**Kick-off: rear paddock stand**

Home mechanics and small workshops ask our dealers for a motorcycle paddock stand. It rolls in behind the bike, catches the spools on the swingarm and lifts the rear wheel for chain care, tyre changes and parking. We expect to sell 2,000 a year.

What it must fit:
- Spool grooves are 12 to 20 mm in diameter, at least 8 mm wide, and 250 to 350 mm apart, centre to centre.
- With the tyre on the floor, the spool centres are 280 to 320 mm high.
- Rear tyres are up to 200 mm wide and 650 mm across. The wheel's axle is up to 50 mm behind the spools.

What it must do:
- Lift the rear of a 200 kg motorcycle, 1,000 N on the two spools together, and take 1.5 times that without permanent bending.
- Hold the tyre at least 20 mm off the floor, for weeks, with nobody touching it.
- Be worked by one person who keeps one hand on the motorcycle.
- Weigh no more than 4.5 kg, so that it can be carried in one hand.
- Take up no more than 780 mm in length and 650 mm in width, at any setting.
- Ship in a carton of 700 x 550 x 180 mm inside. The buyer may finish it with ordinary hand tools.
- Live in workshops and outdoors, in rain and chain cleaner.
- Have wearing parts that an owner can buy anywhere.

The works cost should stay under €65 complete, carton included.

We are a general metal fabricator with sheet, tube, welding and machining departments. Casting, forging, moulding, pressing, heat treatment, plating and painting are available from firms nearby, and the usual trade suppliers deliver weekly.

## Design

## What the spools and the hand ask

Each fork carries 500 N, or 750 N at the 1.5 overload. The hardest moment is the start of a lift from a low spool. I measure along the frame from the wheel axles. The seated spool is about 313 mm from the axles and the grip 638 mm.

With the spool 280 mm up, it is 235 mm above the axles and √(313² − 235²) = 207 mm ahead of them. The tipped grip is then 340 mm behind. Straight down, the push is 1,000 × 207 / 340 = 610 N, or 305 N per arm. The 780 mm length limit would allow a lever of 719 mm, and the push would still be 540 N. I keep the shorter frame and its heavier start, but before release the forks must become adjustable in height, so that low spools rise no further than high ones, which start at 1,000 × 150 / 451 = 333 N. The adjuster's weight and cost have to be worked out.

## Parking past centre

The stand is one rigid bell crank on two wheels. Pressing the grip carries the spools up, over the axles and about 80 mm behind them, until the frame's rear edge meets the floor. The bike's own weight then holds it there.

## Main choices

| Choice | Alternative | Why it loses |
|---|---|---|
| Park past centre | Stop 80 mm before centre, with a latch | 1,000 × 80 / 638 = 125 N lifts the grip all the time; one worn latch drops the bike |
| Aluminium | Steel, 1.5 mm tubes and 2 mm sheet | Tubes go from 1.0 to 2.2 kg and shells from 1.2 to 1.7 kg: over 5 kg against a limit of 4.5 |
| Bolted uprights | Uprights welded to the frame | 327 mm tall even with the forks out, for a 180 mm carton |
| Two bent arms and a short cross member | One tube bent into a U | Half a degree of error puts a 400 mm leg 3.5 mm off its upright |
| Laser-cut, folded shells | Pressed shells | Every €10,000 of tooling adds €5 to each of the first year's stands |
| Square slide bars | Round 14 mm bars | The screw holds about 9 N m of twist; the spool makes 500 × 25 mm = 12.5 N m |

## Uprights that hold wheel, arm and fork

Each upright is two half shells of 4 mm 5052-H32, welded along the front and rear seams. The same sheet forms the axle ears, the jaw for the arm and a post that widens from 47 mm at the top to about 120 mm at its foot. The taper follows the fore-and-aft bending, which grows towards the foot. At the narrowest setting the spool is 93 mm inboard of the upright, which makes 500 × 93 = 47 N m sideways.

The jaw is 40.4 mm wide for a 40 mm arm with its coats. Three M6 bolts clamp it. At 7 N m each gives about 5.8 kN. With friction of 0.2 on two faces, the outer bolts, 97 mm apart, hold 2.3 kN × 97 mm = 225 N m. The push acts straight down on the tipped frame, 272 mm from the middle bolt, and asks 305 × 272 = 83 N m, or about 125 at the overload. The same overload square to the arm would make 239 N m, and the joint could slip. No lift asks for that: a square push needs only 1,500 × 207 / 638 = 487 N, which makes 127 N m per arm. Sleeves inside the arm keep the bolts from crushing it.

## Arms that clear the tyre

The arms are 40 x 40 x 2 mm box, 436 mm apart on centres, so that the heads stay outside the widest spools. They run straight past the tyre, turn in by 30° and meet an 80 x 40 mm cross member behind it.

A bent knee keeps the weld away from the larger moment. From the push alone, taken square to the frame, a mitre at the knee would see 305 × 346 = 106 N m; the rear corner sees 305 × 106 = 32 N m. A bulkhead in each end of the cross member holds the thin box in shape where the wall forces turn.

## Setting the forks

Each fork is welded to a 14 mm square steel bar that slides in a head block. An M8 screw clamps it, in a steel thread insert because aluminium threads would wear. The flats keep the fork upright. The throat is 26 mm wide. The front prong is the longer one, since it lies lowest when the stand is tipped and guides the spool in.

## Pieces and processes

| Pieces | Material | Process and what it asks |
|---|---|---|
| Half shells | 5052-H32, 4 mm | Laser, two bends; 5 mm inside radius, round reliefs |
| Handle plates, bulkheads | 5052-H32, 4 mm | Laser |
| Side arms | 6061-T4 box | Draw bent at 140 mm radius, mitred, drilled; holes clear of the bend |
| Cross member | 6061-T6 box | Sawn square, drilled for drainage |
| Grip, sleeves | 6061-T6 tube | Sawn |
| Heads | 6061-T6 flat bar | Sawn, drilled, broached; tapped after welding |
| Slide bars | S235, 14 mm square | Sawn, spigot turned |
| Forks | S235, 4 mm | Laser, tumbled |
| Side spacers | S235 tube | Turned to length |

Aluminium weldments are powder coated. Each fork and bar is zinc plated after welding.

Bought: 90 x 24 mm scooter wheels, 608 bearings, hub spacers, thread inserts and all fasteners. A wheel is rated at 100 kg, or 981 N; a full lift puts (1,000 + 610) / 2 = 805 N on it. A moulded wheel of our own would need a tool that the cost aim can't carry.

## Order of assembly

1. Tack the bulkheads into the cross member and weld on the arms. Weld in the sleeves and dress them flush. Add the handle plates and grip, then coat.
2. Weld each pair of shells over a gauge block, weld on the head, coat, and fit the thread insert.
3. Weld each fork to its bar and plate it.
4. Press one bearing into the wheel, drop in the hub spacer and press in the other. Fit wheel and side spacers between the ears with the M8 axle bolt.
5. The buyer lowers the uprights over the arms, fits six bolts, slides in the forks from inboard and tightens the two clamp screws. Ordinary hand tools do it: 10 mm spanners, a 5 mm hex key and a torque wrench.

## Check against the brief

| Target | Verdict |
|---|---|
| Spools 250 to 350 mm apart | Met: 248 to 377 mm |
| Grooves 12 to 20 mm, 8 mm wide | Met: 26 mm throat, 4 mm plate |
| Tyre 20 mm off the floor | To be tested: the spools rise 24 mm at worst, with a 12 mm groove 320 mm up, or at any height once the forks adjust, but the tyre rounds out as it is unloaded, the frame gives a little and the stand's own wheels settle over the weeks, which could use up the 4 mm to spare. The height adjuster must make up whatever the test finds missing |
| Room for the tyre | Met: 21 mm a side at the forks, over 100 mm to the cross member |
| 1,000 N, and 1.5 times that | Missed at 1.5 times, and to be tested. I estimate a local peak of 166 MPa at the foot of the rear flange under 1,500 N at the narrowest setting, against a least proof stress of 160, so the sheet may yield slightly there. Each wheel would also carry about 1,210 N at the start of that lift, over its rating of 981 N. Before release the shells must go to 5 mm sheet, which brings the peak to 166 × 4 / 5 = 133 MPa for 0.3 kg, wider bends and longer bolts. A test must then show that the seams' heat has not softened that foot, and that the standard wheels, whose rating covers the daily 805 N, bear 1,210 N; if they don't, wheels rated for it must take their place |
| Stays up untouched | Met: load 80 mm behind the axles |
| One person, one hand | Missed for a light person: 610 N is all that someone of 62 kg weighs; to be tested for others |
| 4.5 kg | Met as drawn, at 3.7 kg; to be checked with the changes: the thicker shells make it 4.0 kg, which leaves 0.5 kg for the height adjuster |
| 780 x 650 mm | Met: 699 x 576 mm at the widest |
| Carton | Met: frame 600 x 476 mm, uprights stacked 136 mm high, or 146 mm with axle bolts 5 mm longer |
| Rain and chain cleaner | To be tested; the metal is coated or plated but for the bearings, which must be bought with rubber seals, and the hollows drain |
| Wearing parts | Met: standard wheel and bearings |
| €65 | Not costed; served by laser-cut shells and bought wheels, but to be worked out before release, with the changes and the carton |

Trade-offs I accept, but for the first three:
- The bar ends stick out beyond the uprights and can catch a shin.
- The bars have no pull-out stop, and the screw grips them only up to 68 mm of reach; 250 mm spacing needs 67. A bar set further out can drop the motorcycle, so before release each bar needs a stop within the screw's grip, and a rounded outer end for the shins, with the bar made longer by the rounding so that the screw keeps its grip.
- The handle plates cross the arms' slanting wall, so the weld bridges a gap that opens to 7 mm. Before release the plates must reach 7 mm further forward there and be bevelled to fit the wall.
- The grip's ends are open.
- The axle bolts end only 2 mm past their nuts, until the thicker shells bring longer ones.

The model doesn't have any of the changes due before release yet: it still has forks with no height adjuster, 4 mm shells with the tighter bends and shorter bolts, the shorter bars without stops or rounded ends, handle plates without the bevel, and bearings with no seals specified.

design.py (build123d, millimetres) builds the pieces and their assembly, and ends with product, the parts list, where each made piece names the folder of its shop programs. Its other words: bodies: what moves as one, the first standing still; joins: how the copies of a body hold; joints: a tree, each at 0 in the pose drawn; stops: copies that meet at the end of a range; order: each copy with the way it comes from, and how far; show: about six seconds of the product at work; carries: the load of its use; yearly: how many are made in a year; spec: the ratings, loads, sizes and flows of such a product.

FILE: design.py
"""Rear paddock stand. x runs across, y from the wheels to the handle; sizes count from the axle, along the arms."""
from collections import namedtuple
from math import asin, atan2, cos, degrees, hypot, radians, sin, tan

from build123d import *

# No weld bead is drawn, on the uprights, the frame or the hooks

# Frame
TRACK = 436
TUBE, TUBE_R = 40, 3
TUBE_WALL = 2
ARM_START = 52  # front end, inside the upright
KNEE_Y, KNEE_ANGLE, KNEE_R = 290, 30, 140
CROSS_Y, CROSS_W = 490, TUBE / sin(radians(KNEE_ANGLE))  # as wide as the arm's mitre is long
MITRE_X = TRACK / 2 - (CROSS_Y + CROSS_W / 2 - KNEE_Y) * tan(radians(KNEE_ANGLE))
BULKHEAD_T, BULKHEAD_PLAY = 4, 0.3  # tacked into each mouth of the cross member; the mitre's seam runs through into it
DRAIN_D, DRAIN_Y = 6, 20  # under the cross member, and past the bulkheads
KNEE_TANGENT = KNEE_R * tan(radians(KNEE_ANGLE / 2))
ARM_FRONT = KNEE_Y - KNEE_TANGENT - ARM_START
ARM_REAR = (CROSS_Y + CROSS_W / 2 - KNEE_Y) / cos(radians(KNEE_ANGLE)) - KNEE_TANGENT + TUBE / 2 / tan(radians(KNEE_ANGLE))
BOLT_FIRST, BOLT_PITCH, BOLT_HOLE = 66.5, 48.5, 6.6
BOLT_YS = [BOLT_FIRST + i * BOLT_PITCH for i in range(3)]
SLEEVE_D, SLEEVE_BORE, SLEEVE_L = 12, 7, TUBE - TUBE_WALL  # butts on the inner wall, so that the bolt can't crush the arm
SLEEVE_HOLE, SLEEVE_GROOVE = 12.2, 14.6  # in the outer wall, where the sleeve is welded and dressed flush

# Handle
GRIP_AT, GRIP_D, GRIP_WALL, GRIP_L = (636, 48), 20, 2, 180
PLATE_T, PLATE_END_R, PLATE_HOLE = 4, 16, GRIP_D + 0.3
PLATE_NOSE, PLATE_HEEL = (521, 34), -7
PLATE_NOTCH = CROSS_Y + CROSS_W - (GRIP_L / 2 - PLATE_T - MITRE_X) / tan(radians(KNEE_ANGLE))
PLATE_WINDOWS = [[(589, 44, 3), (598, 48, 3), (621, 33, 2.5), (603, 24.5, 2.5)],
                 [(568, 36, 3), (577, 40.5, 3), (601, 22, 2.5), (584, 13.5, 2.5)],
                 [(563, 33, 2), (578, 10.5, 2.5), (563, 2.5, 2.5)]]

# Uprights
SHEET, BEND_R = 4, 5  # the radius that 5052-H32 bears
JAW = TUBE + 0.4  # welded over a gauge block; the coats take up 0.3, and the bolts clamp it on the arm
UPRIGHT_W = JAW + 2 * SHEET
POST_Y, POST_TOP, POST_TOP_W, TAPER = 56.5, 254, 47, 10
FLANGE_FOOT = {-1: 44, 1: 34}  # heights at which the bends run out: over the wheel, and at the root of the tail
FLANGE_DROP = (BEND_R + SHEET) * tan(radians(TAPER))  # keeps the flange's corner under the head
SLOTS, SLOT_L, SLOT_W, SLOT_FIRST, SLOT_PITCH = 3, 33, 19, 43.5, 61
EAR_R, EAR_NECK, AXLE_HOLE = 22, -5.5, 9
TAIL_ROOT, TAIL_END = 29, (178, 20)
RELIEF_R = 5  # round relief at the foot of each bend
WINDOWS = [[(48, 190, 10), (68, 190, 8), (80, 123.5, 3), (38, 134, 4)],
           [(35, 118.5, 5), (85, 103.5, 2), (92, 61, 4), (27.5, 79, 4)],
           [(15, 58, 9), (94.5, 47.5, 3), (100, 22, 4), (38, 21, 6)]]
HEAD_L, HEAD_H, HEAD_R, HEAD_FLOOR = 45, 30, 1, 7  # stock flat bar

# Hooks
BAR, BAR_R, BAR_L = 14, 0.5, 97
BORE, BORE_PILOT = BAR + 0.5, 15  # square through the head, broached from a drilled hole
BORE_Z = HEAD_FLOOR + BORE / 2
BAR_END_D = BAR - 0.4
BAR_Z = POST_TOP + HEAD_FLOOR + BAR / 2
FORK_T, FORK_FOOT_R = 4, 11.5
SPIGOT_D, SPIGOT_L, SPIGOT_CHAMFER, FORK_HOLE = 10, FORK_T + 1.5, 0.8, 10.4
THROAT_AT, THROAT_W = (9.5, 41), 26  # takes swingarm spools with grooves of 12 to 20
LONG_PRONG, SHORT_PRONG = (-2, 73), 50
FORK_SHOULDER, FORK_BELLY, FORK_HIP, FORK_BACK = (-15, 63), (-18, 33), (32.5, 37.5), (22, 12)
FORK_FOOT_ARC = (205, 320)
REACH = {-1: 34, 1: 5}  # from head to fork, as each hook is set

# Wheels: bought, in the standard skate and scooter size 90 x 24, with its hub 24 wide
WHEEL_D, WHEEL_W, RIM_D = 90, 24, 69
CROWN_R, SHOULDER_R = 20, 7
RIM_W, RIM_WALL, DISH_W = 22, 1.5, 16
SPOKES, RIB, WEB = 6, 2, 3  # thickness left at the bottom of the pockets
POCKET = [(21, -5, 2), (31, -7.5, 2), (31, 7.5, 2), (21, 5, 2)]
BEARING_BORE, INNER_RING_D, OUTER_RING_BORE, BEARING_D, BEARING_W = 8, 12.5, 13, 22, 7  # ball bearing 608
SEAT_D, SEAT_LEAD, HUB_D, HUB_BORE = BEARING_D - 0.1, 0.5, 27, 19
LAND_W = WHEEL_W - 2 * BEARING_W  # between the seats; the hub spacer is as long, so nothing loads the balls
COLLAR_D, COLLAR_W = HUB_BORE - 0.6, 2  # keeps the hub spacer in line until the axle is in
SPACER_D, SPACER_BORE, SPACER_L = 12, 8.4, (TUBE + 0.2 - WHEEL_W) / 2  # wheel and spacers are as wide as the coated arm

# Fasteners
Bolting = namedtuple("Bolting", "d pitch flats flange head nut length")
M6 = Bolting(6, 1, 10, 14.2, 6.6, 9.1, 60)  # DIN 6921 bolt and DIN 6926 nut, tightened to 7 N m
M8 = Bolting(8, 1.25, 13, 17.9, 8.1, 8, 60)  # DIN 6921 bolt and DIN 985 nut, to 8 N m, which the soft ears bear
WASHER_BORE, WASHER_D, WASHER_T = 8.4, 16, 1.6  # ISO 7089
SCREW_D, SCREW_PITCH, SCREW_L, SCREW_HEAD_D = 8, 1.25, 16, 14  # ISO 7380, tightened to 5 N m
SCREW_HEAD_H, SCREW_RIM, SCREW_TOP_D, SCREW_KEY, SCREW_SOCKET = 4.4, 0.7, 5.6, 5, 2.6  # top of the head
INSERT_D, INSERT_L = 12, 8  # a steel thread for the clamp screw in the soft head, M12 x 1.25 outside

# At rest the rear edge of the cross member lies on the floor
HEEL = (CROSS_Y + CROSS_W - TUBE_R, TUBE / 2 - TUBE_R)
TILT = degrees(asin((WHEEL_D / 2 - TUBE_R) / hypot(*HEEL)) - atan2(HEEL[1], HEEL[0]))
UP = (Align.CENTER, Align.CENTER, Align.MIN)


def rounded(corners):
    """A polygon from (x, y, corner radius)."""
    with BuildSketch(mode=Mode.PRIVATE) as sketch:
        with BuildLine():
            FilletPolyline([c[:2] for c in corners], radius=[c[2] for c in corners], close=True)
        make_face()
    return sketch.sketch


def tangent(point, centre, radius, side):
    """Where a line from the point touches the circle; side 1 lies anticlockwise of the point."""
    way = Vector(point) - Vector(centre)
    turn = 90 - degrees(asin(radius / way.length))
    return Vector(centre) + way.normalized().rotate(Axis.Z, side * turn) * radius


def box_section(width):
    with BuildSketch(mode=Mode.PRIVATE) as section:
        RectangleRounded(width, TUBE, TUBE_R)
        RectangleRounded(width - 2 * TUBE_WALL, TUBE - 2 * TUBE_WALL, TUBE_R - TUBE_WALL, mode=Mode.SUBTRACT)
    return section.sketch


def make_side_arm():
    with BuildPart() as arm:
        with BuildLine() as path:
            front = Line((0, ARM_START), (0, ARM_START + ARM_FRONT))
            knee = JernArc(front @ 1, (0, 1), KNEE_R, KNEE_ANGLE)
            Line(knee @ 1, knee @ 1 + (knee % 1) * (ARM_REAR + 1))
        with BuildSketch(Plane.XZ.offset(-ARM_START)):
            add(box_section(TUBE))
        sweep(path=path.line)
        split(bisect_by=Plane.YZ.offset(MITRE_X - TRACK / 2))
        with Locations(Plane.YZ.offset(TUBE / 2)), Locations([(y, 0) for y in BOLT_YS]):
            Hole(SLEEVE_BORE / 2, TUBE)
            CounterSinkHole(SLEEVE_HOLE / 2, SLEEVE_GROOVE / 2, TUBE_WALL, 90)
    return arm.part


def make_sleeve():
    return ring(SLEEVE_BORE, SLEEVE_D, SLEEVE_L)


def make_cross_member():
    with BuildPart() as member:
        with BuildSketch(Plane.YZ):
            add(box_section(CROSS_W))
        extrude(amount=MITRE_X, both=True)
        with Locations((0, DRAIN_Y, -TUBE / 2)):
            Hole(DRAIN_D / 2, 2 * TUBE_WALL)
    return member.part


def make_bulkhead():
    width, height = (size - 2 * TUBE_WALL - BULKHEAD_PLAY for size in (CROSS_W, TUBE))
    with BuildPart() as bulkhead:
        with BuildSketch():
            RectangleRounded(width, height, TUBE_R - TUBE_WALL)
            with GridLocations(2 * DRAIN_Y, height, 2, 2):
                Circle(DRAIN_D / 2, mode=Mode.SUBTRACT)
        extrude(amount=BULKHEAD_T)
    return bulkhead.part


def make_handle_plate():
    heel = (PLATE_NOTCH, PLATE_HEEL)
    top, bottom = tangent(PLATE_NOSE, GRIP_AT, PLATE_END_R, -1), tangent(heel, GRIP_AT, PLATE_END_R, 1)
    with BuildPart() as plate:
        with BuildSketch():
            with BuildLine():
                FilletPolyline(top, PLATE_NOSE, (PLATE_NOSE[0], TUBE / 2), (PLATE_NOTCH, TUBE / 2), heel, bottom, radius=[4, 0, 0, 1])
                TangentArc(bottom, top, tangent=bottom - Vector(heel))
            make_face()
            for window in PLATE_WINDOWS:
                add(rounded(window), mode=Mode.SUBTRACT)
            with Locations(GRIP_AT):
                Circle(PLATE_HOLE / 2, mode=Mode.SUBTRACT)
        extrude(amount=PLATE_T, dir=(0, 0, 1))
    return plate.part


def make_grip():
    with BuildPart() as grip:
        Cylinder(GRIP_D / 2, GRIP_L)
        Cylinder(GRIP_D / 2 - GRIP_WALL, GRIP_L, mode=Mode.SUBTRACT)
    return grip.part


def bend_start(edge, height):
    """A point of the line where the shell's flat side runs into its front (-1) or rear (1) bend."""
    half = POST_TOP_W / 2 - (BEND_R + SHEET) / cos(radians(TAPER)) + (POST_TOP - height) * tan(radians(TAPER))
    return Vector(POST_Y + edge * half, height)


def flange_frame(edge):
    """The plane at the top of a bend, with x pointing out of the side, and the bend's length."""
    top = bend_start(edge, POST_TOP - FLANGE_DROP * cos(radians(TAPER)))
    length = (top - bend_start(edge, FLANGE_FOOT[edge])).length
    return Plane(top, x_dir=(edge * cos(radians(TAPER)), sin(radians(TAPER)), 0), z_dir=(0, 0, 1)), length


def shell_side():
    """The flat side of a half shell, with its windows and bolt holes."""
    neck = Vector(EAR_NECK, (EAR_R**2 - EAR_NECK**2) ** 0.5)
    tops = {edge: bend_start(edge, POST_TOP) for edge in FLANGE_FOOT}
    foot, root = bend_start(-1, FLANGE_FOOT[-1]), bend_start(1, TAIL_ROOT)
    with BuildSketch(mode=Mode.PRIVATE) as side:
        with BuildLine():
            FilletPolyline((0, -EAR_R), (TAIL_END[0], -EAR_R), TAIL_END, root, tops[1], radius=[10, 3, RELIEF_R])
            Polyline(tops[1], tops[-1], foot)
            TangentArc(foot, neck, tangent=foot - tops[-1])
            ThreePointArc(neck, (-EAR_R, 0), (0, -EAR_R))
        make_face()
        for window in WINDOWS:
            add(rounded(window), mode=Mode.SUBTRACT)
        Circle(AXLE_HOLE / 2, mode=Mode.SUBTRACT)
        with Locations([(y, 0) for y in BOLT_YS]):
            Circle(BOLT_HOLE / 2, mode=Mode.SUBTRACT)
    return side.sketch


def make_left_shell():
    """Lies on its outer face, flanges up."""
    outer = BEND_R + SHEET
    with BuildPart() as shell:
        extrude(shell_side(), amount=SHEET, dir=(0, 0, 1))
        for edge in (-1, 1):
            frame, length = flange_frame(edge)
            down = frame.y_dir * -edge
            with BuildSketch(Plane(frame.origin, x_dir=frame.x_dir, z_dir=-frame.y_dir)):
                with Locations((0, outer)):
                    Circle(outer)
                    Circle(BEND_R, mode=Mode.SUBTRACT)
                Rectangle(outer, outer, align=Align.MIN, mode=Mode.INTERSECT)
                with Locations((BEND_R, outer)):
                    Rectangle(SHEET, UPRIGHT_W / 2 - outer, align=Align.MIN)
            extrude(amount=length, dir=down)
            with BuildSketch(Plane(frame.origin + Vector(0, 0, UPRIGHT_W / 2), x_dir=down, z_dir=frame.x_dir)):
                with Locations([(SLOT_FIRST + i * SLOT_PITCH, 0) for i in range(SLOTS)]):
                    SlotOverall(SLOT_L, SLOT_W)
            extrude(amount=outer + 1, mode=Mode.SUBTRACT)
            with BuildSketch(frame):
                with Locations((2 * outer, -edge * length)):
                    SlotOverall(4 * outer, 2 * RELIEF_R)
            extrude(amount=UPRIGHT_W / 2, mode=Mode.SUBTRACT)
    return shell.part


def make_right_shell():
    return mirror(make_left_shell(), Plane.XY)


def make_head():
    with BuildPart() as head:
        with BuildSketch(Plane.YZ):
            with Locations((0, HEAD_H / 2)):
                RectangleRounded(HEAD_L, HEAD_H, HEAD_R)
            with Locations((0, BORE_Z)):
                Circle(BORE_PILOT / 2, mode=Mode.SUBTRACT)
                Rectangle(BORE, BORE, mode=Mode.SUBTRACT)
        extrude(amount=UPRIGHT_W / 2, both=True)
        with Locations((0, 0, HEAD_H)):
            Hole(INSERT_D / 2, HEAD_H / 2)
    return head.part


def make_slide_bar():
    with BuildPart() as bar:
        with BuildSketch():
            RectangleRounded(BAR, BAR, BAR_R)
        extrude(amount=BAR_L)
        Cone(BAR_END_D / 2 + BAR_L, BAR_END_D / 2, BAR_L, align=UP, mode=Mode.INTERSECT)  # turned chamfer on the free end
        with Locations((0, 0, -SPIGOT_L)):
            Cylinder(SPIGOT_D / 2, SPIGOT_L, align=UP)
        chamfer(bar.edges().sort_by(Axis.Z)[0], SPIGOT_CHAMFER)
    return bar.part


def make_fork():
    x, y = THROAT_AT
    front, rear = (x - THROAT_W / 2, y), (x + THROAT_W / 2, y)
    toe, heel = (Vector(FORK_FOOT_R, 0).rotate(Axis.Z, angle) for angle in FORK_FOOT_ARC)
    tips = [LONG_PRONG, (rear[0], SHORT_PRONG)]
    with BuildPart() as fork:
        with BuildSketch() as outline:
            with BuildLine():
                ThreePointArc(toe, FORK_BELLY, FORK_SHOULDER)
                Polyline(FORK_SHOULDER, tips[0], front)
                ThreePointArc(front, (x, y - THROAT_W / 2), rear)
                Polyline(rear, tips[1], FORK_HIP)
                ThreePointArc(FORK_HIP, FORK_BACK, heel)
                ThreePointArc(heel, (0, -FORK_FOOT_R), toe)
            make_face()
            for corner, radius in ((tips[0], 2), (tips[1], 1.2), (FORK_SHOULDER, 2), (FORK_HIP, 6)):
                fillet(outline.vertices().sort_by_distance(corner)[0], radius)
            Circle(FORK_HOLE / 2, mode=Mode.SUBTRACT)
        extrude(amount=FORK_T, dir=(0, 0, 1))
    return fork.part


def make_wheel_core():
    inner = RIM_D / 2 - RIM_WALL
    with BuildPart() as core:
        with BuildSketch(Plane.XZ):
            Polygon((HUB_BORE / 2, 0), (RIM_D / 2, 0), (RIM_D / 2, RIM_W / 2), (inner, RIM_W / 2), (inner, DISH_W / 2), (HUB_D / 2, RIM_W / 2),
                    (HUB_D / 2, WHEEL_W / 2), (SEAT_D / 2 + SEAT_LEAD, WHEEL_W / 2), (SEAT_D / 2, WHEEL_W / 2 - SEAT_LEAD),
                    (SEAT_D / 2, LAND_W / 2), (HUB_BORE / 2, LAND_W / 2), align=None)
        revolve(axis=Axis.Z)
        with BuildSketch(Plane.XY.offset(WEB / 2)):
            with PolarLocations(0, SPOKES):
                add(rounded(POCKET))
        extrude(amount=WHEEL_W / 2, mode=Mode.SUBTRACT)
        with PolarLocations((HUB_D / 2 + inner) / 2, SPOKES, start_angle=180 / SPOKES):
            Box(inner - HUB_D / 2 + RIM_WALL, RIB, RIM_W / 2 - 1, align=UP)
        mirror(about=Plane.XY)
    return core.part


def make_tyre():
    with BuildPart() as tyre:
        with BuildSketch(Plane.XZ) as section:
            with Locations((WHEEL_D / 2 - CROWN_R, 0)):
                Circle(CROWN_R)
            Polygon((RIM_D / 2, -WHEEL_W / 2), (WHEEL_D, -WHEEL_W / 2 + 2), (WHEEL_D, WHEEL_W / 2 - 2), (RIM_D / 2, WHEEL_W / 2),
                    align=None, mode=Mode.INTERSECT)
            fillet(section.vertices().group_by(Axis.X)[-1], SHOULDER_R)
        revolve(axis=Axis.Z)
    return tyre.part


def ring(bore, outside, length):
    with BuildPart() as part:
        Cylinder(outside / 2, length, align=UP)
        Cylinder(bore / 2, length, align=UP, mode=Mode.SUBTRACT)
    return part.part


def make_spacer():
    return ring(SPACER_BORE, SPACER_D, SPACER_L)


def make_hub_spacer():
    with BuildPart() as spacer:
        Cylinder(SPACER_D / 2, LAND_W)
        Cylinder(COLLAR_D / 2, COLLAR_W)
        Hole(SPACER_BORE / 2)
    return spacer.part


def make_inner_ring():
    return ring(BEARING_BORE, INNER_RING_D, BEARING_W)


def make_outer_ring():
    with BuildPart() as outer:
        add(ring(OUTER_RING_BORE, BEARING_D, BEARING_W))
        chamfer(outer.edges().filter_by(GeomType.CIRCLE).group_by(SortBy.RADIUS)[-1], 0.3)
    return outer.part


def hexagon(size, height, flanged, edge=1.1):
    with BuildPart() as part:
        with BuildSketch():
            RegularPolygon(size.flats / 2, 6, major_radius=False)
        extrude(amount=height)
        Cone(size.flats / 2 + height * tan(radians(60)), size.flats / 2 - 0.3, height, align=UP, mode=Mode.INTERSECT)  # takes the corners off
        if flanged:
            Cylinder(size.flange / 2, edge, align=UP)
            with Locations((0, 0, edge)):
                Cone(size.flange / 2, size.flats / 2 - 0.2, (size.flange - size.flats) / 4, align=UP)
    return part.part


def make_bolt(size):
    with BuildPart() as bolt:
        add(hexagon(size, size.head, flanged=True))
        with Locations((0, 0, -size.length)):
            Cylinder(size.d / 2, size.length, align=UP)
        chamfer(bolt.edges().sort_by(Axis.Z)[0], 0.6 * size.pitch)
    return bolt.part


def make_nut(size, flanged):
    with BuildPart() as nut:
        add(hexagon(size, 0.75 * size.nut, flanged))
        Cylinder(size.flats / 2 - 0.5, size.nut, align=UP)  # collar over the nylon insert
        fillet(nut.edges().sort_by(Axis.Z)[-1], 0.8)
        Cylinder(size.d / 2, size.nut, align=UP, mode=Mode.SUBTRACT)
    return nut.part


def make_axle_washer():
    return ring(WASHER_BORE, WASHER_D, WASHER_T)


def make_clamp_screw():
    with BuildPart() as screw:
        with BuildSketch(Plane.XZ):
            with BuildLine():
                Polyline((SCREW_TOP_D / 2, SCREW_HEAD_H), (0, SCREW_HEAD_H), (0, -SCREW_L), (SCREW_D / 2, -SCREW_L), (SCREW_D / 2, 0),
                         (SCREW_HEAD_D / 2, 0), (SCREW_HEAD_D / 2, SCREW_RIM))
                RadiusArc((SCREW_TOP_D / 2, SCREW_HEAD_H), (SCREW_HEAD_D / 2, SCREW_RIM), SCREW_HEAD_D / 2)
            make_face()
        revolve(axis=Axis.Z)
        chamfer(screw.edges().sort_by(Axis.Z)[0], 0.6)
        with BuildSketch(Plane.XY.offset(SCREW_HEAD_H)):
            RegularPolygon(SCREW_KEY / 2, 6, major_radius=False)
        extrude(amount=-SCREW_SOCKET, mode=Mode.SUBTRACT)
    return screw.part


def make_thread_insert():
    return ring(SCREW_D, INSERT_D, INSERT_L)


REST = Pos(0, 0, WHEEL_D / 2) * Rot(-TILT, 0, 0)
ACROSS = Plane.YZ.location  # lays a piece's z across the stand
SIDES = (-1, 1)


def at(x, y=0, z=0):
    return REST * Pos(x, y, z)


def on(side, out, y=0, z=0):
    """A place at one upright, so far outboard of its middle."""
    return at(side * (TRACK / 2 + out), y, z)


def facing(way):
    """Turns a piece's z to the left (-1) or the right (1)."""
    return Rot(0, 90 * way, 0)

if __name__ == "__main__":
    arm, plate, head, bar, fork = make_side_arm(), make_handle_plate(), make_head(), make_slide_bar(), make_fork()
    left_shell, right_shell, screw, sleeve = make_left_shell(), make_right_shell(), make_clamp_screw(), make_sleeve()
    core, tyre, inner_ring, outer_ring = make_wheel_core(), make_tyre(), make_inner_ring(), make_outer_ring()
    hub_spacer, spacer = make_hub_spacer(), make_spacer()
    axle_bolt, axle_nut, frame_bolt, frame_nut = make_bolt(M8), make_nut(M8, flanged=False), make_bolt(M6), make_nut(M6, flanged=True)
    bulkhead, insert, washer = make_bulkhead(), make_thread_insert(), make_axle_washer()
    face = UPRIGHT_W / 2
    assembly = Compound(children=[
        at(0, CROSS_Y + CROSS_W / 2) * make_cross_member(),  # Cross member-1
        *[at(s * (MITRE_X - BULKHEAD_T / 2) - BULKHEAD_T / 2, CROSS_Y + CROSS_W / 2) * ACROSS * bulkhead for s in SIDES],  # Bulkhead
        *[on(s, 0) * Rot(0, 90 - 90 * s, 0) * arm for s in SIDES],  # Side arm
        *[at(s * (GRIP_L - PLATE_T) / 2 - PLATE_T / 2) * ACROSS * plate for s in SIDES],  # Handle plate
        at(0, *GRIP_AT) * ACROSS * make_grip(),  # Grip-1
        *[on(s, -s * face) * ACROSS * left_shell for s in SIDES],  # Left shell
        *[on(s, s * face) * ACROSS * right_shell for s in SIDES],  # Right shell
        *[on(s, 0, POST_Y, POST_TOP) * head for s in SIDES],  # Head
        *[on(s, 0, POST_Y, POST_TOP + HEAD_H - INSERT_L - 0.2) * insert for s in SIDES],  # Thread insert
        *[on(s, -face - REACH[s], POST_Y, BAR_Z) * facing(s) * bar for s in SIDES],  # Slide bar
        *[on(s, -face - REACH[s] - FORK_T * (s > 0), POST_Y, BAR_Z) * ACROSS * fork for s in SIDES],  # Fork
        *[on(s, 0, POST_Y, BAR_Z + BAR / 2 + SCREW_L) * screw for s in SIDES],  # Clamp screw
        *[on(s, 0) * ACROSS * core for s in SIDES],  # Wheel core
        *[on(s, 0) * ACROSS * tyre for s in SIDES],  # Tyre
        *[on(s, k * LAND_W / 2) * facing(k * s) * outer_ring for s in SIDES for k in SIDES],  # Bearing outer ring
        *[on(s, k * LAND_W / 2) * facing(k * s) * inner_ring for s in SIDES for k in SIDES],  # Bearing inner ring
        *[on(s, 0) * ACROSS * hub_spacer for s in SIDES],  # Hub spacer
        *[on(s, k * WHEEL_W / 2) * facing(k * s) * spacer for s in SIDES for k in SIDES],  # Spacer
        *[on(s, -face) * facing(-s) * axle_bolt for s in SIDES],  # Axle bolt
        *[on(s, face) * facing(s) * washer for s in SIDES],  # Axle washer
        *[on(s, face + WASHER_T) * facing(s) * axle_nut for s in SIDES],  # Axle nut
        *[on(s, TUBE / 2, y) * facing(-s) * sleeve for s in SIDES for y in BOLT_YS],  # Sleeve
        *[on(s, face, y) * facing(s) * frame_bolt for s in SIDES for y in BOLT_YS],  # Frame bolt
        *[on(s, -face, y) * facing(-s) * frame_nut for s in SIDES for y in BOLT_YS],  # Frame nut
    ])


def point(place):
    return list(place.position)


def thread(size, male):
    ends = (2 * size.d + 6 - size.length, -size.length) if male else (0, size.nut)
    return [{"male": male, "d": size.d, "pitch": size.pitch, "from": [0, 0, ends[0]], "to": [0, 0, ends[1]]}]


def put(names, way=None, travel=0):
    return {"put": names, "from": way, "travel": travel} if way else {"put": names}


X, REAR, TOP = [1, 0, 0], point(Rot(-TILT, 0, 0) * Pos(0, 1, 0)), point(Rot(-TILT, 0, 0) * Pos(0, 0, 1))
LEFT, FRONT = [-1, 0, 0], [-v for v in REAR]
BLACK = "#1d1c24 paint"  # powder coat
WHEEL = "scooter wheel 90 x 24, polyurethane on glass-filled nylon, two seats 22 x 7, 100 kg"
FRAME = {"Cross member": 1, "Grip": 1, "Bulkhead": 2, "Side arm": 2, "Handle plate": 2, "Left shell": 2, "Right shell": 2, "Head": 2,
         "Thread insert": 2, "Bearing inner ring": 4, "Hub spacer": 2, "Spacer": 4, "Sleeve": 6, "Axle bolt": 2, "Axle washer": 2,
         "Axle nut": 2, "Frame bolt": 6, "Frame nut": 6}
bodies, joins, stops = {}, [], []
# The frame swings about the axles, from its heel on the floor to its prongs on the floor.
joints = [
    {"name": "lift", "type": "hinge", "on": "left wheel", "moves": "frame", "at": point(on(-1, 0)), "axis": X, "range": [0, 107], "holds_by": "hand"},
    {"name": "right wheel", "type": "hinge", "on": "frame", "moves": "right wheel", "at": point(on(1, 0)), "axis": X}]
order = [{"group": "frame", "steps": [
    put(["Cross member-1"]), put(["Bulkhead-1"], LEFT, 10), put(["Bulkhead-2"], X, 10), put(["Side arm-1"], LEFT, 30), put(["Side arm-2"], X, 30),
    put(["Sleeve-1", "Sleeve-2", "Sleeve-3"], LEFT, 50), put(["Sleeve-4", "Sleeve-5", "Sleeve-6"], X, 50),
    put(["Handle plate-1", "Handle plate-2"], TOP, 60), put(["Grip-1"], X, GRIP_L + 10)]}, put(["@frame"])]
for n, s, name in ((1, -1, "left"), (2, 1, "right")):
    out, inward = [s, 0, 0], [-s, 0, 0]
    rings = [[f"Bearing outer ring-{k}", f"Bearing inner ring-{k}"] for k in (2 * n - 1, 2 * n)]
    row = range(3 * n - 2, 3 * n + 1)
    bodies[f"{name} wheel"] = [f"Wheel core-{n}", f"Tyre-{n}", rings[0][0], rings[1][0]]
    bodies[f"{name} hook"] = [f"Slide bar-{n}", f"Fork-{n}"]
    bodies[f"{name} screw"] = [f"Clamp screw-{n}"]
    joins += [[f"Bulkhead-{n}", "Cross member-1", "weld"], [f"Side arm-{n}", "Cross member-1", "weld"],  # all welds are TIG
              *[[f"Sleeve-{k}", f"Side arm-{n}", "weld"] for k in row], [f"Handle plate-{n}", f"Side arm-{n}", "weld"],
              ["Grip-1", f"Handle plate-{n}", "weld"], [f"Left shell-{n}", f"Right shell-{n}", "weld"],
              [f"Head-{n}", f"Left shell-{n}", "weld"], [f"Head-{n}", f"Right shell-{n}", "weld"],
              [f"Fork-{n}", f"Slide bar-{n}", "weld"], *[[outer, f"Wheel core-{n}", "press"] for outer, _ in rings]]
    joints += [  # a hook pulls right out, but the screw grips it only up to a reach of 68
        {"name": f"{name} clamp", "type": "screw", "on": "frame", "moves": f"{name} screw", "at": point(on(s, 0, POST_Y, BAR_Z)),
         "axis": TOP, "pitch": SCREW_PITCH, "range": [0, 2880], "comes_out": True},
        {"name": f"{name} width", "type": "slide", "on": "frame", "moves": f"{name} hook", "at": point(on(s, 0, POST_Y, BAR_Z)),
         "axis": inward, "range": [-REACH[s], BAR_L - REACH[s]], "comes_out": True, "after": {f"{name} clamp": 180},
         "holds_by": [f"Clamp screw-{n}", f"Slide bar-{n}"]}]
    stops += [{"joint": f"{name} width", "at": -REACH[s], "between": [f"Fork-{n}", f"Head-{n}"]},  # the fork's weld meets it 3 sooner
              {"joint": f"{name} clamp", "at": 0, "between": [f"Clamp screw-{n}", f"Slide bar-{n}"]}]
    order += [
        {"group": f"{name} wheel", "steps": [
            put([f"Wheel core-{n}", f"Tyre-{n}"]), put(rings[0], inward, 20), put([f"Hub spacer-{n}"], out, 30), put(rings[1], out, 20)]},
        {"group": f"{name} upright", "steps": [
            put([f"Left shell-{n}"]), put([f"Right shell-{n}"], X, 30), put([f"Head-{n}"], TOP, 30), put([f"Thread insert-{n}"], TOP, 15),
            put([f"@{name} wheel"], FRONT, 100), put([f"Spacer-{2 * n - 1}", f"Spacer-{2 * n}"], FRONT, 60),
            put([f"Axle bolt-{n}"], inward, 70), put([f"Axle washer-{n}"], out, 20), put([f"Axle nut-{n}"], out, 20)]},
        put([f"@{name} upright"], TOP, 50),  # the arm's round corners lead it between the jaws
        put([f"Frame bolt-{k}" for k in row], out, 65), put([f"Frame nut-{k}" for k in row], inward, 20),
        {"group": f"{name} hook", "steps": [put([f"Slide bar-{n}"]), put([f"Fork-{n}"], inward, 15)]},
        put([f"@{name} hook"], inward, BAR_L), put([f"Clamp screw-{n}"], TOP, 20)]

product = {
    "name": "Aluminium motorcycle rear paddock stand",
    "yearly": 2000,
    "pieces": {
        "Cross member": {"folder": "cross_member", "material": "aluminium 6061-T6", "finish": BLACK},
        "Bulkhead": {"folder": "bulkhead", "material": "aluminium 5052-H32", "finish": BLACK},
        "Side arm": {"folder": "side_arm", "material": "aluminium 6061-T4", "finish": BLACK},
        "Handle plate": {"folder": "handle_plate", "material": "aluminium 5052-H32", "finish": BLACK},
        "Grip": {"folder": "grip", "material": "aluminium 6061-T6", "finish": BLACK},
        "Left shell": {"folder": "left_shell", "material": "aluminium 5052-H32", "finish": BLACK},
        "Right shell": {"folder": "right_shell", "material": "aluminium 5052-H32", "finish": BLACK},
        "Head": {"folder": "head", "material": "aluminium 6061-T6", "finish": BLACK},
        "Slide bar": {"folder": "slide_bar", "material": "mild steel S235", "finish": "zinc steel"},
        "Fork": {"folder": "fork", "material": "mild steel S235", "finish": "zinc steel"},
        "Spacer": {"folder": "spacer", "material": "mild steel S235", "finish": "zinc steel"},
        "Sleeve": {"folder": "sleeve", "material": "aluminium 6061-T6", "finish": BLACK},
        "Wheel core": {"bought": WHEEL, "material": "PA6-GF30", "finish": "#c4121c plastic", "grams": 40},
        "Tyre": {"bought": WHEEL, "material": "polyurethane", "finish": "black rubber", "grams": 60},
        "Bearing outer ring": {"bought": "BEARING 608"},
        "Bearing inner ring": {"bought": "BEARING 608"},
        "Hub spacer": {"bought": "self-centring skate wheel spacer, 10 long, for an 8 mm axle", "material": "steel", "finish": "zinc steel", "grams": 7},
        "Clamp screw": {"bought": "ISO7380 M8x16", "finish": "brass"},
        "Thread insert": {"bought": "solid thread insert M8 in M12 x 1.25, 8 long, coated with threadlocker",
                          "material": "steel", "finish": "zinc steel", "grams": 4,
                          "threads": [{"male": d > SCREW_D, "d": d, "pitch": SCREW_PITCH, "from": [0, 0, 0], "to": [0, 0, INSERT_L]}
                                      for d in (INSERT_D, SCREW_D)]},
        "Axle bolt": {"bought": "hex flange bolt M8 x 60, class 8.8, zinc plated, DIN 6921", "material": "steel", "finish": "zinc steel", "grams": 32, "threads": thread(M8, True)},
        "Axle washer": {"bought": "ISO7089 M8", "finish": "zinc steel"},
        "Axle nut": {"bought": "nylon-insert lock nut M8, zinc plated, DIN 985", "material": "steel", "finish": "zinc steel", "grams": 5, "threads": thread(M8, False)},
        "Frame bolt": {"bought": "hex flange bolt M6 x 60, class 8.8, zinc plated, DIN 6921", "material": "steel", "finish": "zinc steel", "grams": 16, "threads": thread(M6, True)},
        "Frame nut": {"bought": "nylon-insert flange lock nut M6, zinc plated, DIN 6926", "material": "steel", "finish": "zinc steel", "grams": 4, "threads": thread(M6, False)},
    },
    "bodies": {**bodies, "frame": [f"{piece}-{i + 1}" for piece, count in FRAME.items() for i in range(count)]},
    "joins": joins,
    "joints": joints,
    "stops": stops,
    "order": order,
    "carries": [{"on": ["Fork-1", "Fork-2"], "newtons": 1200}],
    "spec": {"size": [540, 700, 380], "grams": 3700, "use": "workshop, outdoor",
             "loads": [{"on": "Grip-1", "newtons": 620, "way": [0, 0, -1]}]},  # the push that starts a full lift
    "show": [{"move": {"left clamp": 180, "right clamp": 180}, "seconds": 0.5},
             {"move": {"left width": 15, "right width": 44}, "seconds": 1},
             {"move": {"left clamp": 0, "right clamp": 0}, "seconds": 0.5},
             {"move": {"lift": 60, "right wheel": -60}, "seconds": 1.5},
             {"move": {"lift": 0, "right wheel": 0}, "seconds": 2.5}],
}
